Our kitchenware range needs a large airtight container for kimchi and side dishes, kept in the household refrigerator.
Customers complain of smells, stained boxes and leaks on the way home, so we want a new food storage container.

1. Volume: 100,000 a year.
2. Capacity: at least 3.3 L, filled to the brim.
3. Size: closed, no more than 300 x 225 x 140 mm over everything that sticks out, so that two stand side by side on a common shelf.
4. Mass: no more than 800 g empty.
5. Contents: salty, sour, strongly coloured food for weeks at a time. The inside must not stain or hold smells, and whatever touches food must meet the food-contact rules of our markets.
6. Tightness: no drip when it is half full and turned upside down.
7. Effort: closing and opening by hand, with no single push or pull above 40 N, whether the container is wet or dry.
8. Stacking: it must carry a second full container of the same kind, which must not slide off.
9. Temperature: from a freezer at -18 °C to washing water at 60 °C.
10. Cleaning: any seal must come out by hand, and there must be no closed pockets where food or water can stay.
11. In use: the contents can be seen from above while it is closed. Once it is open, there is only one loose item to put down.
12. Look: the body is pale pink outside, to match the range.
13. Cost: a middle-priced product. Cost matters, but not at the expense of tightness.

# The design

**What the container has to carry**

I aim for 3.7 L, which leaves room above the 3.3 L asked. Full, that is about 3.7 kg of food and 0.7 kg of container, or 43 N, so the lid is designed for 45 N on top. Upside down and half full, the food puts 18 N on the lid. Both are small. The hard part is an even seal around a 760 mm rim, closed by a thumb of 40 N.

Kimchi also gives off gas. Each kPa lifts the lid with about 40 N, which the hooks below are not sized for, so the lid needs a vent that pulls out for washing. Upside down, the food adds 18/40 = 0.45 kPa to the gas, so the vent must open only above that, and also by hand, to let the gas out before the container is carried. Its opening pressure is to be worked out, and it is one more place that can drip.

**A body that kimchi cannot stain**

A moulded polypropylene body would be lightest, but it takes up colour and smell. Glass does not, but at 3.3 L it has about 0.1 m² of wall. At 4 mm thick that is 1.0 kg, over the limit before there is a lid. Stainless 304 resists the food, and the tub's 0.114 m² of 0.5 mm sheet weighs 450 g. Sheet of 0.7 mm would take the container to about 885 g.

At 100,000 a year the tub is deep drawn and redrawn from coil, then trimmed and restruck. The draw asks for large corners: the tub is 103 mm deep with 36 mm corner radii, under three radii. The walls open upward by 1 degree a side. A 1.6 mm outward step below the mouth stiffens the upper wall. The pink is sprayed and baked on the outside only, with the inside masked.

The rim turns out into a sealing land, then hangs down 4.4 mm. A closed curl would be stiffer but would hold water. This rim leaves a 5 mm slot, open below, that drains and can be wiped. Its cut edge is rounded, because it is also the catch for the closure.

**A seal soft enough for a thumb**

A solid silicone strip is the simple choice. At 40 Shore A (about 1.7 MPa), 6.4 mm wide and squeezed by 25%, it pushes with 2.7 N/mm, or 2 kN around the rim. No thumb closes that. I use a solid back with one lip, about 2 mm thick at the root and 0.9 mm at the tip, which folds outward on the land. I estimate 58 N for the whole loop, and 82 N when tolerances fall tight; both are to be tested. At 50 Shore A (about 2.5 MPa) they would be 85 and 120 N, and a tight gasket on a dry rim could take 22 x 120/58 = 46 N to close, over the 40 N allowed. The softer lip presses a third less at the corners, and the leak test has to show that this is enough.

The gasket is 7.2 mm high in a 5.0 mm space, so it gives 2.2 mm as drawn. It is hot-pressed in food-grade silicone. Small ribs grip the lid's groove without glue, so it pulls out for washing and has no closed hollow.

**Holding four sides**

Two latches on the long sides would save two pieces. But the rim from the last tooth of one, around the short side, to the first tooth of the other would be about 255 mm with nothing pulling it down. With a latch on each side, the longest such stretch is about 97 mm, around a corner. I use two long latches of 138 mm and two short ones of 74 mm.

The latches hinge on the lid, so the cover lifts off as one item. Film hinges moulded with the lid would save all four pieces, but they call for polypropylene, which is cloudier and creeps more. Separate metal pins would add 400,000 small parts a year. Instead, 3.4 mm bars are moulded with the lid, and the latches snap onto them.

**The lid as a stiff frame**

The lid is clear copolyester, injection moulded, with walls of 2.5 mm and 2.8 mm over the groove. A rib 12 mm deep forms the groove's inner wall and stiffens the edge between latches. Its 2 mm lead-in centres a lid laid nearly 3 mm aside. The bars stand 2.1 mm clear of the lid's edge, so the two mould halves meet on them without slides.

The next tub stands inside a ridge 5 mm high. Its 45 N, spread over some 630 mm of foot, acts about 21 mm inside the gasket: 0.071 x 21 = 1.5 N mm per mm, or 1.4 MPa in a 2.5 mm wall. The material yields near 45 MPa.

A full container can hurt someone if it falls. A ridge of 1.2 mm would meet the tub's round bottom edge where it rises at 27 degrees, and a sideways push of 45 x tan 27 = 23 N, friction aside, would lift the tub over. At 5 mm the edge rises at 57 degrees, and it takes 45 x tan 57 = 69 N. The ridge is set outward to clear that edge by about 0.6 mm. Pushed at half its height, the upper container tips before that, at 45 x 68/63 = 49 N, as it would on a table.

**A hook that stays shut**

The pivot lies 6.0 mm outside the point where the rim bears on the hook, and 9.4 mm above it. The gasket's lift therefore tries to swing the flap open. A flat hook would need a friction of 6.0/9.4 = 0.64 to stay, more than ABS on steel can be trusted to give. So the hook carries teeth, each with a notch for the rim and a crest about 1.5 mm high behind it. A ramp leads the rim over the crest, and the crest's passing makes the click.

With 82 N from the gasket and 18 N of food, a long latch carries 29 N by its share of the rim, and a short one 21 N. The worst place on the rim is under a short latch. The pull points at the pivot, so 21 N upward brings 13 N outward. Over two 14 mm teeth that bends the land with (21 x 5.6 + 13 x 4.2)/28 = 6.2 N mm per mm, or about 148 MPa. Annealed 304 yields at 205. Opening loads it more: a pull of 30 N, 20 mm below the pivot, pushes the rim outward with 30 x 20/9.4 = 64 N, and 64 x 4.2/28 = 9.6 N mm per mm is already 230 MPa. Drawing hardens the rim and its hanging leg spreads the load, but a stiffer rim or wider teeth have to be worked out before release, and whether it takes a set is to be tested.

The latches are ABS, injection moulded with 2.5 mm walls. Each needs one slide for its teeth and a side pin for the snap at each end. A snap's mouth is 2.9 mm against the 3.4 mm bar; between the snaps the knuckles are open and run freely. About 9 mm behind the flap is free for a fingertip. A raised flap swings 217 degrees and leans on the lid by its own weight.

**Putting it together**

Nothing but the coil, resins, silicone and paint is bought in. The tub is painted and baked first. The gasket is pushed into the lid, then the four latches are snapped on, one end at a time. The cover goes onto the tub with its flaps raised, and they are closed in opposite pairs. Samples are then tested for leaks.

**Check against the brief**

1. 100,000 a year: met; every piece comes from hard tooling.
2. Capacity: met, 3.73 L against 3.3 L.
3. Size: met, 265 x 200 x 127 mm over the latches and the ridge, within 300 x 225 x 140 mm.
4. Mass: met, 705 g against 800 g.
5. Stains and smells: steel meets this for the tub; stains and smells in the lid and gasket, and all food-contact approvals, are to be tested.
6. Upside down: not met for food that gives off gas, until the vent is worked out; without gas, to be tested.
7. Effort: not met for opening with the gasket at its highest, or after food has cooled inside; otherwise to be tested. I estimate 7 to 22 N to close, wet to dry, and under 30 N to open. With the gasket at its highest, a dry rim could take 22 x 82/58 = 31 N to close, under the limit, but up to 30 x 82/58 = 42 N to open, over it: the notch's flank or the flap's length must change. Food that cools in the closed container also holds the lid down, with 40 N per kPa, so the vent must let air in by hand first.
8. Stacking: load and sliding are met by the sums above; the hold against a knock is to be tested.
9. Temperature: the materials suit -20 to 70 °C; tightness at both ends is to be tested.
10. Cleaning: met but for the vent, which is still to be checked for pockets; the shallow flute behind the gasket lies open once the gasket is pulled out.
11. View and one loose item: met; the lid is clear, and the gasket and latches stay on it.
12. Pink outside: met; the paint's wear is to be tested.
13. Cost: not costed; tooling and piece prices are still to be worked out.

**Where it is weak**

- The corners are farthest from the hooks. With creep, cold and every tolerance against it, I estimate that the squeeze there falls to 0.9 mm, 13% of the gasket's height. The leak test must cover that case; if it drips, the hooks must reach nearer the corners.
- A lid pressed down by a stack or a vacuum can sink 0.85 mm before its skirt meets the rim, but a crest is free at 0.5 mm. A flap shaken in that state may need pressing home, and until then its side is not held. This stays open: the flap needs a hold that does not depend on the lid's height, such as a detent at the hinge.
- A 40 N thumb, 20 mm below the pivot on a shut flap, levers at the bar with 40 x (20 - 9.4)/9.4 = 45 N, or 23 N a snap if it presses in the middle. I expect a snap to let go at 27 N or more, so a hard push near one end, which loads that snap most, may free it. A narrower mouth or a longer snap must let each one hold the whole 45 N.
- The lever from finger to hook is only 1.8, and a short latch on a wet rim closes so lightly on the soft gasket that its click may feel weak.
- The land under a short latch works at 72% of the yield of annealed steel while shut, before any gas adds to the load, and may pass it when the flap is pulled open.
- The ridge makes an open tray of the lid's top, to be tipped out after rinsing. Its root is 3.8 mm thick, so a sink mark may show there.
- A flap has no detent: let go too early, it falls back.

**Open point**

The model that follows does not have the vent in the lid yet, and this holds up its release. The vent's seat, its grip for the fingers and its opening pressure are to be worked out, and the leak test is to be run with it in place.

design.py (build123d, millimetres) builds the pieces and their assembly, and ends with product, the parts list, where each made piece names the folder of its shop programs. Its other words: bodies: what moves as one, the first standing still; joins: how the copies of a body hold; joints: a tree, each at 0 in the pose drawn; after: joints that move first; holds_by: the pair that keeps a setting, or hand, or load; stops: copies that meet at the end of a range; order: each copy with the way it comes from, and how far; show: about six seconds of the product at work; comes_out: pulls right out; carries: the load of its use; yearly: how many are made in a year; spec: the ratings, loads, sizes and flows of such a product.

FILE: design.py
"""Airtight food container: a drawn stainless tub, a clear lid with a gasket, and four hinged latches."""
from math import asin, atan2, degrees, hypot, radians, tan

from build123d import *


# Tub, lid and gasket share four corner centres. A size that ends in _R is a corner radius in plan.
CORNER_X, CORNER_Y = 79.5, 47
SLOPE = tan(radians(1))  # draft

# Tub, on its inside face
SHEET = 0.5
LAND_Z = 103.5
BAND_R, WALL_R = 38.2, 36.3
STEP_Z, STEP_H, STEP_BEND = 83.5, 2.5, 2.5
KNEE_Z, KNEE_BEND, BILGE_ANGLE, FOOT_BEND = 20, 75, 22, 9.5
PANEL_R, PANEL_RUN, PANEL_RISE, PANEL_BEND = 13, 5, 2, 5  # raised panel in the base
RIM_R, RIM_H, RIM_BEND = 44.4, 4.4, 1.5
RIM_EDGE = 0.2  # the rim hangs open, so that it drains and can be wiped; its edge is rounded

# Lid, with z = 0 on the pivots and on the floor of the gasket's groove
PIVOT_Z, PIVOT_R = 108.5, 50
WALL, FLANGE = 2.5, 2.8  # of lid and latches, and over the groove
EDGE = 0.4
SKIRT_R, SKIRT_H, SKIRT_BEND = 46.2, 5, 1.1
DOME_R, DOME_BEND = 36.4, 3
RIDGE_R, RIDGE_Z, RIDGE_W, RIDGE_H, RIDGE_BEND = 31.5, 18.4, 1.6, 5, 0.8  # holds a stacked tub, clear of its round bottom edge
GROOVE_IN_R, GROOVE_OUT_R = 37.6, 44
RIB_W, RIB_H = 3, 12  # the groove's inner wall stiffens the edge and centres the lid in the tub's mouth
LEAD_W, LEAD_H, LEAD_BEND = 2, 3.5, 0.3  # its lead-in
PIP_D, PIP_H, RING_D, RING_W, RING_H = 10, 1.2, 18, 2, 0.3  # gate mark, under the raised panel of a stacked tub
BAR_D = 3.4  # pivot bar between the lugs
END_LUG_W, GUSSET_W, LUG_D, WEB = 3, 5, 4.4, 3
FIN_W, FIN_H, FIN_TIP = 2.2, 6.3, 1.6
PLAY = 0.4  # beside each lug and fin

# Gasket, 40 Shore A, 7.2 high: a solid back with one lip, which the land folds outward, away from the food.
# It gives 2.2 as drawn; with lid and latches under load, about 2 (28%) along the sides and 1.8 (25%) at the corners.
BACK_H, BACK_FIT, GRIP_D, GRIP = 2.4, 0.1, 1.2, 0.3  # the back is wider than its groove, and a rib stands out on each side
LIP_Z, LIP_L, LIP_ANGLE, LIP_ROOT, LIP_TIP = -2.9, 6.4, 46, 2.3, 0.9
FLUTE_D = 0.8  # along the middle of the back

# Latches, with x along the pivot and y outward
KNUCKLE_D = 6.4
SEAT_D, JAW_L = 3.6, 2.2  # each knuckle is a U that opens toward the lid and runs freely on the bar
SEAT_Z = (BAR_D - SEAT_D) / 2  # a latch hangs on its bar, so the play lies below it
SNAP_L, MOUTH, MOUTH_LEAD = 6, 2.9, 15  # at both ends of a latch the U narrows and snaps over the bar
FACE_Y, CREASE_Z, WAIST, TIP = 1.8, -10, (0.1, -16), (0.3, -24)
FLAP_CORNER, FLAP_EDGE, BLEND = 7, 0.7, 0.8
GAP_Z = -3.5
HOOK_WALL, HOOK_INSET, HOOK_REACH = 1.8, 4, 1.8
TOOTH_W, CREST_H, FLANK_ANGLE, RAMP_L, RAMP_ANGLE = 14, 1.6, 37, 3.5, 15  # teeth click past centre behind the rim
PAD_Y = -3.8  # a pad as high as the crest braces each tooth's root
# Depth in the middle and at the ends; middles of the gaps between the knuckles, of the fins and of the teeth
LONG = dict(length=138, depth=22.5, end_depth=17.5, gap_w=14, gaps=(-25, 25), fins=(-19.5, 19.5), teeth=(-56, -25, 25, 56))
SHORT = dict(length=74, depth=21, end_depth=16, gap_w=20, gaps=(0,), fins=(-8.5, 8.5), teeth=(-24, 24))

HOOK_Z, RIM_Y = LAND_Z - RIM_H - PIVOT_Z, RIM_R - PIVOT_R  # the rim's lower edge and outer face, seen from a pivot
EDGE_Y, EDGE_Z = PIVOT_R - SKIRT_R + SKIRT_BEND, FLANGE - SKIRT_BEND  # centre of the lid's rounded edge, on which a raised flap leans
# A raised flap lies 30 degrees past its balance, so its weight keeps it on that stop
SWING = round(180 + degrees(atan2(EDGE_Y, EDGE_Z) - asin((FACE_Y + SKIRT_BEND) / hypot(EDGE_Y, EDGE_Z))))
SIDES = {
    "front": (LONG, Rot(Z=180) * Pos(Y=CORNER_Y + PIVOT_R)),
    "back": (LONG, Pos(Y=CORNER_Y + PIVOT_R)),
    "right": (SHORT, Rot(Z=-90) * Pos(Y=CORNER_X + PIVOT_R)),
    "left": (SHORT, Rot(Z=90) * Pos(Y=CORNER_X + PIVOT_R)),
}


def plan(radius):
    """The outline in plan that has this corner radius."""
    with BuildSketch() as outline:
        RectangleRounded(2 * (CORNER_X + radius), 2 * (CORNER_Y + radius), radius)
    return outline.sketch


def rounded(*corners, close=False):
    """A line through corners, each given as (across, height, fillet)."""
    fillets = [c[2] for c in (corners if close else corners[1:-1])]
    return FilletPolyline([c[:2] for c in corners], radius=fillets, close=close)


def all_round(section):
    """A section, drawn in radius and height, swept round the four corners."""
    with BuildPart() as ring:
        sweep(Plane.YZ.shift_origin((0, CORNER_Y, 0)) * section, path=plan(WALL_R).wire())
    return ring.part


def tub_inside():
    """The tub's inside face, from the base panel up the wall and over the land to the rim's edge."""
    knee_r = WALL_R - (STEP_Z - KNEE_Z) * SLOPE
    foot_r = knee_r - (KNEE_Z - SHEET) * tan(radians(BILGE_ANGLE))
    return [
        (PANEL_R - PANEL_RUN, SHEET + PANEL_RISE, 0),
        (PANEL_R, SHEET + PANEL_RISE, PANEL_BEND),
        (PANEL_R + PANEL_RUN, SHEET, PANEL_BEND),
        (foot_r, SHEET, FOOT_BEND),
        (knee_r, KNEE_Z, KNEE_BEND),
        (WALL_R, STEP_Z, STEP_BEND),
        (BAND_R - (LAND_Z - STEP_Z - STEP_H) * SLOPE, STEP_Z + STEP_H, STEP_BEND),
        (BAND_R, LAND_Z, RIM_BEND),
        (RIM_R, LAND_Z, RIM_BEND),
        (RIM_R, LAND_Z - RIM_H, 0),
    ]


def make_tub():
    with BuildSketch() as section:
        with BuildLine():
            rounded(*tub_inside())
            offset(amount=SHEET, side=Side.RIGHT)
        make_face()
        fillet(section.vertices().filter_by_position(Axis.X, RIM_R - 2 * SHEET, RIM_R + SHEET).group_by(Axis.Y)[0], RIM_EDGE)
    with BuildPart() as tub:
        add(all_round(section.sketch))
        with BuildSketch(Plane.XY.offset(PANEL_RISE)):
            add(plan(PANEL_R - PANEL_RUN))
        extrude(amount=SHEET)
    return tub.part


def make_hinge(length, gap_w, gaps, fins, **_):
    """The lid's half of one hinge: a bar on lugs that stand out from the skirt."""
    root = SKIRT_R - SKIRT_BEND - EDGE - PIVOT_R
    end = length / 2 + PLAY
    with BuildPart() as hinge:
        with BuildSketch(Plane.YZ.offset(end)):  # end lugs with their gussets
            Circle(FLANGE)
            Rectangle(-root, 2 * FLANGE, align=(Align.MAX, Align.CENTER))
        extrude(amount=END_LUG_W)
        with BuildSketch(Pos(X=end + END_LUG_W)):
            Polygon((0, root), (GUSSET_W, root), (0, 0), align=None)
        extrude(amount=FLANGE)
        mirror(about=Plane.YZ)
        with BuildSketch(Plane.YZ):
            Circle(BAR_D / 2)
        extrude(amount=end, both=True)
        with BuildSketch(*[Plane.YZ.offset(x) for x in gaps]):  # middle lugs, on webs that the raised flap clears
            Circle(LUG_D / 2)
            Rectangle(-root, WEB, align=(Align.MAX, Align.CENTER))
        extrude(amount=gap_w / 2 - PLAY, both=True)
        with BuildSketch(*[Plane.YZ.offset(x) for x in fins]):
            with BuildLine():
                TangentArc((KNUCKLE_D / 2, 0), (0, LUG_D / 2), tangent=(-0.3, 1))
                TangentArc((KNUCKLE_D / 2, 0), (FIN_TIP, -FIN_H), tangent=(0, -1))
                rounded((FIN_TIP, -FIN_H, 0), (0, -FIN_H, EDGE), (-BAR_D / 2, 0, 0), (0, LUG_D / 2, 0))
            make_face()
        extrude(amount=FIN_W / 2, both=True)
    return hinge.part


def make_lid():
    top_r, top_z = RIDGE_R - 3 * RIDGE_W, RIDGE_Z - RIDGE_H
    lead_z = LEAD_H - RIB_H
    with BuildSketch() as section:
        with BuildLine():
            rounded(
                (top_r, top_z - WALL, 0),
                (RIDGE_R - EDGE, top_z - WALL, RIDGE_BEND),
                (GROOVE_IN_R - RIB_W, EDGE, DOME_BEND),
                (GROOVE_IN_R - RIB_W + RIB_H * SLOPE, -RIB_H, LEAD_BEND),
                (GROOVE_IN_R + lead_z * SLOPE - LEAD_W, -RIB_H, LEAD_BEND),
                (GROOVE_IN_R + lead_z * SLOPE, lead_z, DOME_BEND),
                (GROOVE_IN_R, 0, EDGE),
                (GROOVE_OUT_R, 0, EDGE),
                (GROOVE_OUT_R + SKIRT_H * SLOPE, -SKIRT_H, EDGE),
                (SKIRT_R - SKIRT_H * SLOPE, -SKIRT_H, EDGE),
                (SKIRT_R, 0, 0),
                (SKIRT_R - FLANGE * SLOPE, FLANGE, SKIRT_BEND),
                (DOME_R, FLANGE, DOME_BEND),
                (RIDGE_R, RIDGE_Z, RIDGE_BEND),
                (RIDGE_R - RIDGE_W, RIDGE_Z, RIDGE_BEND),
                (RIDGE_R - RIDGE_W - RIDGE_H / 8, top_z, RIDGE_BEND),
                (top_r, top_z, 0),
                close=True,
            )
        make_face()
    with BuildPart() as lid:
        add(all_round(section.sketch))
        with BuildSketch(Plane.XY.offset(top_z)):
            add(plan(top_r))
        extrude(amount=-WALL)
        with BuildSketch(Plane.XZ.shift_origin((0, 0, top_z))):  # gate pip and the ring round it
            with BuildLine():
                TangentArc((0, PIP_H), (PIP_D / 2, 0), tangent=(1, 0))
                Polyline((PIP_D / 2, 0), (0, 0), (0, PIP_H))
            make_face()
            with Locations((RING_D / 2, RING_H / 2)):
                Trapezoid(RING_W, RING_H, 30)
        revolve(axis=Axis.Z)
        for latch, side in SIDES.values():
            with BuildSketch(side * Plane.XZ.location * Pos(Y=-FLANGE)):  # the skirt is relieved behind each latch
                Trapezoid(latch["length"] + 2 * (END_LUG_W + GUSSET_W + SKIRT_H), SKIRT_H, 45, align=(Align.CENTER, Align.MAX))
            extrude(amount=PIVOT_R - GROOVE_OUT_R + WALL, mode=Mode.SUBTRACT)
            add(side * make_hinge(**latch))
    return lid.part


def gasket_section():
    """In radius and height, with z = 0 on the groove's floor."""
    inner, outer = GROOVE_IN_R - BACK_FIT, GROOVE_OUT_R + BACK_FIT
    heel = Vector(inner, LIP_Z) + Vector(0, -LIP_L).rotate(Axis.Z, LIP_ANGLE)
    toe = heel + Vector(LIP_TIP, 0).rotate(Axis.Z, LIP_ANGLE)
    with BuildSketch() as section:
        with BuildLine():
            rounded(
                (inner, 0, EDGE),
                (inner, LIP_Z, BLEND),
                (heel.X, heel.Y, EDGE),
                (toe.X, toe.Y, EDGE),
                (inner + LIP_ROOT, -BACK_H, EDGE),
                (outer, -BACK_H, EDGE),
                (outer, 0, EDGE),
                close=True,
            )
        make_face()
        with Locations(((inner + outer) / 2, 0)):
            Circle(FLUTE_D / 2, mode=Mode.SUBTRACT)
            with Locations((0, -BACK_H / 2)), GridLocations(outer - inner + 2 * GRIP - GRIP_D, 0, 2, 1):
                Circle(GRIP_D / 2)
    return section.sketch


def make_gasket():
    # Drawn free, so its ribs reach into the lid and its lip through the land
    return all_round(gasket_section())


def make_flap(length, depth, end_depth):
    """The body of a latch: from the knuckle straight down to the crease, then dished inward as a finger grip."""
    with BuildPart() as flap:
        with BuildSketch(Plane.YZ) as section:
            with BuildLine():
                ThreePointArc((FACE_Y, CREASE_Z), WAIST, TIP)
                ThreePointArc([(y - WALL, z) for y, z in ((FACE_Y, CREASE_Z), WAIST, TIP)])
                Line(TIP, (TIP[0] - WALL, TIP[1]))
                Polyline((FACE_Y, CREASE_Z), (FACE_Y, 0), (FACE_Y - WALL - CREASE_Z * SLOPE, 0), (FACE_Y - WALL, CREASE_Z))
            make_face()
            fillet(section.vertices().filter_by_position(Axis.Y, CREASE_Z - 1, CREASE_Z + 1), WALL)
            Circle(KNUCKLE_D / 2)
            fillet(section.vertices().filter_by_position(Axis.Y, GAP_Z, -1), BLEND)
        extrude(amount=length, both=True)
        with BuildSketch(Plane.XZ) as outline:
            with BuildLine():
                ThreePointArc((-length / 2, -end_depth), (0, -depth), (length / 2, -end_depth))
                Polyline((length / 2, -end_depth), (length / 2, KNUCKLE_D), (-length / 2, KNUCKLE_D), (-length / 2, -end_depth))
            make_face()
            fillet(outline.vertices().group_by(Axis.Y)[0], FLAP_CORNER)
        extrude(amount=KNUCKLE_D, both=True, mode=Mode.INTERSECT)
        fillet([e for e in flap.faces().sort_by(Axis.X)[-1].edges() if e.length > 2 * WALL], FLAP_EDGE)
    return flap.part


def make_hook(length, teeth):
    """The rib that bears under the rim. Near each lug it carries a tooth: a pad at the root, a notch for the rim,
    a crest behind it and a lead-in ramp."""
    root_y = FACE_Y - WALL / 2
    rise = (root_y - RIM_Y) * SLOPE
    foot = Vector(RIM_Y - SHEET + RIM_EDGE * (1 - tan(radians(45 - FLANK_ANGLE / 2))), HOOK_Z)
    crest = foot + Vector(-CREST_H * tan(radians(FLANK_ANGLE)), CREST_H)
    tip = crest + Vector(-RAMP_L, 0).rotate(Axis.Z, RAMP_ANGLE)
    top = Plane((0, root_y, HOOK_Z + (root_y - foot.X) * SLOPE), x_dir=(-1, 0, 0), z_dir=(0, -SLOPE, 1))
    inward = (Align.CENTER, Align.MIN)
    with BuildSketch() as tooth_plan:
        with Locations([(x, 0) for x in teeth]):
            Trapezoid(TOOTH_W, root_y - tip.X + EDGE, 87, align=inward)
    with BuildPart() as hook:
        with BuildSketch(Plane.YZ):
            with BuildLine():
                rounded(
                    (root_y, crest.Y + rise, 0),
                    (PAD_Y, crest.Y, EDGE),
                    (PAD_Y - EDGE, HOOK_Z + (PAD_Y - EDGE - foot.X) * SLOPE, EDGE),
                    (foot.X, foot.Y, 0),
                    (crest.X, crest.Y, BLEND),
                    (tip.X, tip.Y, EDGE),
                    (tip.X, HOOK_Z - HOOK_WALL + rise, HOOK_WALL - EDGE),
                    (root_y, HOOK_Z - HOOK_WALL - rise, 0),
                    close=True,
                )
            make_face()
        extrude(amount=length / 2, both=True)
        with BuildSketch(top):
            Trapezoid(length - 2 * HOOK_INSET, root_y - RIM_Y + HOOK_REACH, 80, align=inward)
            add(tooth_plan.sketch)
        extrude(amount=2 * HOOK_WALL, both=True, mode=Mode.INTERSECT)
        with BuildSketch(top):  # between the teeth the rib is flat
            Rectangle(length, length)
            add(tooth_plan.sketch, mode=Mode.SUBTRACT)
        extrude(amount=2 * CREST_H, mode=Mode.SUBTRACT)
    return hook.part


def make_latch(length, depth, end_depth, gap_w, gaps, fins, teeth):
    with BuildPart() as latch:
        add(make_flap(length, depth, end_depth))
        add(make_hook(length, teeth))
        fillet(latch.edges(Select.NEW).filter_by(Axis.X), BLEND)
        seat = Plane.YZ.shift_origin((0, 0, SEAT_Z))
        with BuildSketch(seat):  # bore, snap mouth and its lead-in
            Circle(SEAT_D / 2)
            Rectangle(KNUCKLE_D, MOUTH, align=(Align.MAX, Align.CENTER))
            with Locations((-JAW_L, 0)):
                Trapezoid(BAR_D, JAW_L, 90 - MOUTH_LEAD, rotation=-90, align=(Align.CENTER, Align.MIN))
                Rectangle(KNUCKLE_D, KNUCKLE_D, align=(Align.MAX, Align.CENTER))
        extrude(amount=length, both=True, mode=Mode.SUBTRACT)
        with BuildSketch(seat):  # between the two snaps the U is open to its full width
            SlotCenterPoint((-JAW_L, 0), (0, 0), SEAT_D)
        extrude(amount=length / 2 - SNAP_L, both=True, mode=Mode.SUBTRACT)
        with BuildSketch(Plane.XZ):  # gaps for the lugs, slots for their fins
            with Locations([(x, GAP_Z) for x in gaps]):
                RectangleRounded(gap_w, 2 * KNUCKLE_D, BLEND, align=(Align.CENTER, Align.MIN))
            with Locations([(x, 0) for x in fins]):
                RectangleRounded(FIN_W + 2 * PLAY, FIN_H + 2 * PLAY, BLEND, align=(Align.CENTER, Align.MAX))
        extrude(amount=KNUCKLE_D, both=True, mode=Mode.SUBTRACT)
    return latch.part


def make_long_latch():
    return make_latch(**LONG)


def make_short_latch():
    return make_latch(**SHORT)


LID_PLACE = Pos(Z=PIVOT_Z)
PIVOTS = {name: LID_PLACE * side for name, (_, side) in SIDES.items()}

if __name__ == "__main__":
    long_latch, short_latch = make_long_latch(), make_short_latch()
    assembly = Compound(children=[
        Location() * make_tub(),  # Tub-1
        LID_PLACE * make_lid(),  # Lid-1
        LID_PLACE * make_gasket(),  # Gasket-1
        PIVOTS["front"] * long_latch,  # Long latch-1
        PIVOTS["back"] * long_latch,  # Long latch-2
        PIVOTS["right"] * short_latch,  # Short latch-1
        PIVOTS["left"] * short_latch,  # Short latch-2
    ])

LATCHES = {"front": "Long latch-1", "back": "Long latch-2", "right": "Short latch-1", "left": "Short latch-2"}
AXES = {name: {"at": list(place.position), "axis": list(Plane(place).x_dir)} for name, place in PIVOTS.items()}
DIP = 0.85  # the gasket gives this much more before the skirt meets the rim; a crest passes at 0.5

product = {
    "name": "Airtight food container, 3.7 L",
    "yearly": 100000,
    "pieces": {
        "Tub": {"folder": "tub", "material": "stainless steel 304", "finish": "#f0dcd9 paint", "inside": "stainless steel"},
        "Lid": {"folder": "lid", "material": "copolyester", "finish": "clear"},
        "Gasket": {"folder": "gasket", "material": "silicone", "finish": "#3c3d3f rubber"},
        "Long latch": {"folder": "long_latch", "material": "ABS", "finish": "#242422 plastic"},
        "Short latch": {"folder": "short_latch", "material": "ABS", "finish": "#242422 plastic"},
    },
    "bodies": {"tub": ["Tub-1"], "lid": ["Lid-1", "Gasket-1"], **{name: [copy] for name, copy in LATCHES.items()}},
    "joins": [["Gasket-1", "Lid-1", "press"], *[[copy, "Lid-1", "snap"] for copy in LATCHES.values()]],
    "joints": [
        # Unlatched, the lid rises on its gasket and lies loose; its rib guides it only while in the tub's mouth
        {"name": "lift", "type": "slide", "on": "tub", "moves": "lid", "at": [0, 0, PIVOT_Z], "axis": [0, 0, 1],
         "range": [-DIP, 60], "comes_out": True, "holds_by": "hand", "after": {name: SWING for name in LATCHES}},
        # No hand has to press the lid down first: each crest pulls its own side down as it passes the rim
        *[{"name": name, "type": "hinge", "on": "lid", "moves": name, **AXES[name], "range": [0, SWING],
           "holds_by": [copy, "Tub-1"], "after": {"lift": -DIP}} for name, copy in LATCHES.items()],
    ],
    "stops": [
        {"joint": "lift", "at": -DIP, "between": ["Lid-1", "Tub-1"]},
        *[{"joint": name, "at": SWING, "between": [copy, "Lid-1"]} for name, copy in LATCHES.items()],
    ],
    "order": [
        {"put": ["Tub-1"]},
        {"group": "cover", "steps": [
            {"put": ["Lid-1"]},
            {"put": ["Gasket-1"], "from": [0, 0, -1], "travel": 15},
            *[{"put": [copy], "from": list(Plane(PIVOTS[name]).y_dir), "travel": 20} for name, copy in LATCHES.items()],
        ]},
        # The cover goes on with its flaps raised, and they are then pressed shut in opposite pairs
        {"put": ["@cover"], "from": [0, 0, 1], "travel": 40},
    ],
    "show": [
        {"move": {"lift": -DIP}, "seconds": 0.2},
        {"move": {"front": SWING, "back": SWING}, "seconds": 0.8},
        {"move": {"right": SWING, "left": SWING}, "seconds": 0.8},
        {"move": {"lift": 60}, "seconds": 1.2},
        {"move": {"lift": -DIP}, "seconds": 1.2},
        {"move": {"right": 0, "left": 0}, "seconds": 0.8},
        {"move": {"front": 0, "back": 0}, "seconds": 0.8},
        {"move": {"lift": 0}, "seconds": 0.2},
    ],
    "carries": [{"on": ["Lid-1"], "newtons": 45}],  # a full container stacked on the lid
    "spec": {"size": [265, 200, 127], "grams": 705, "celsius": [-20, 70]},
}
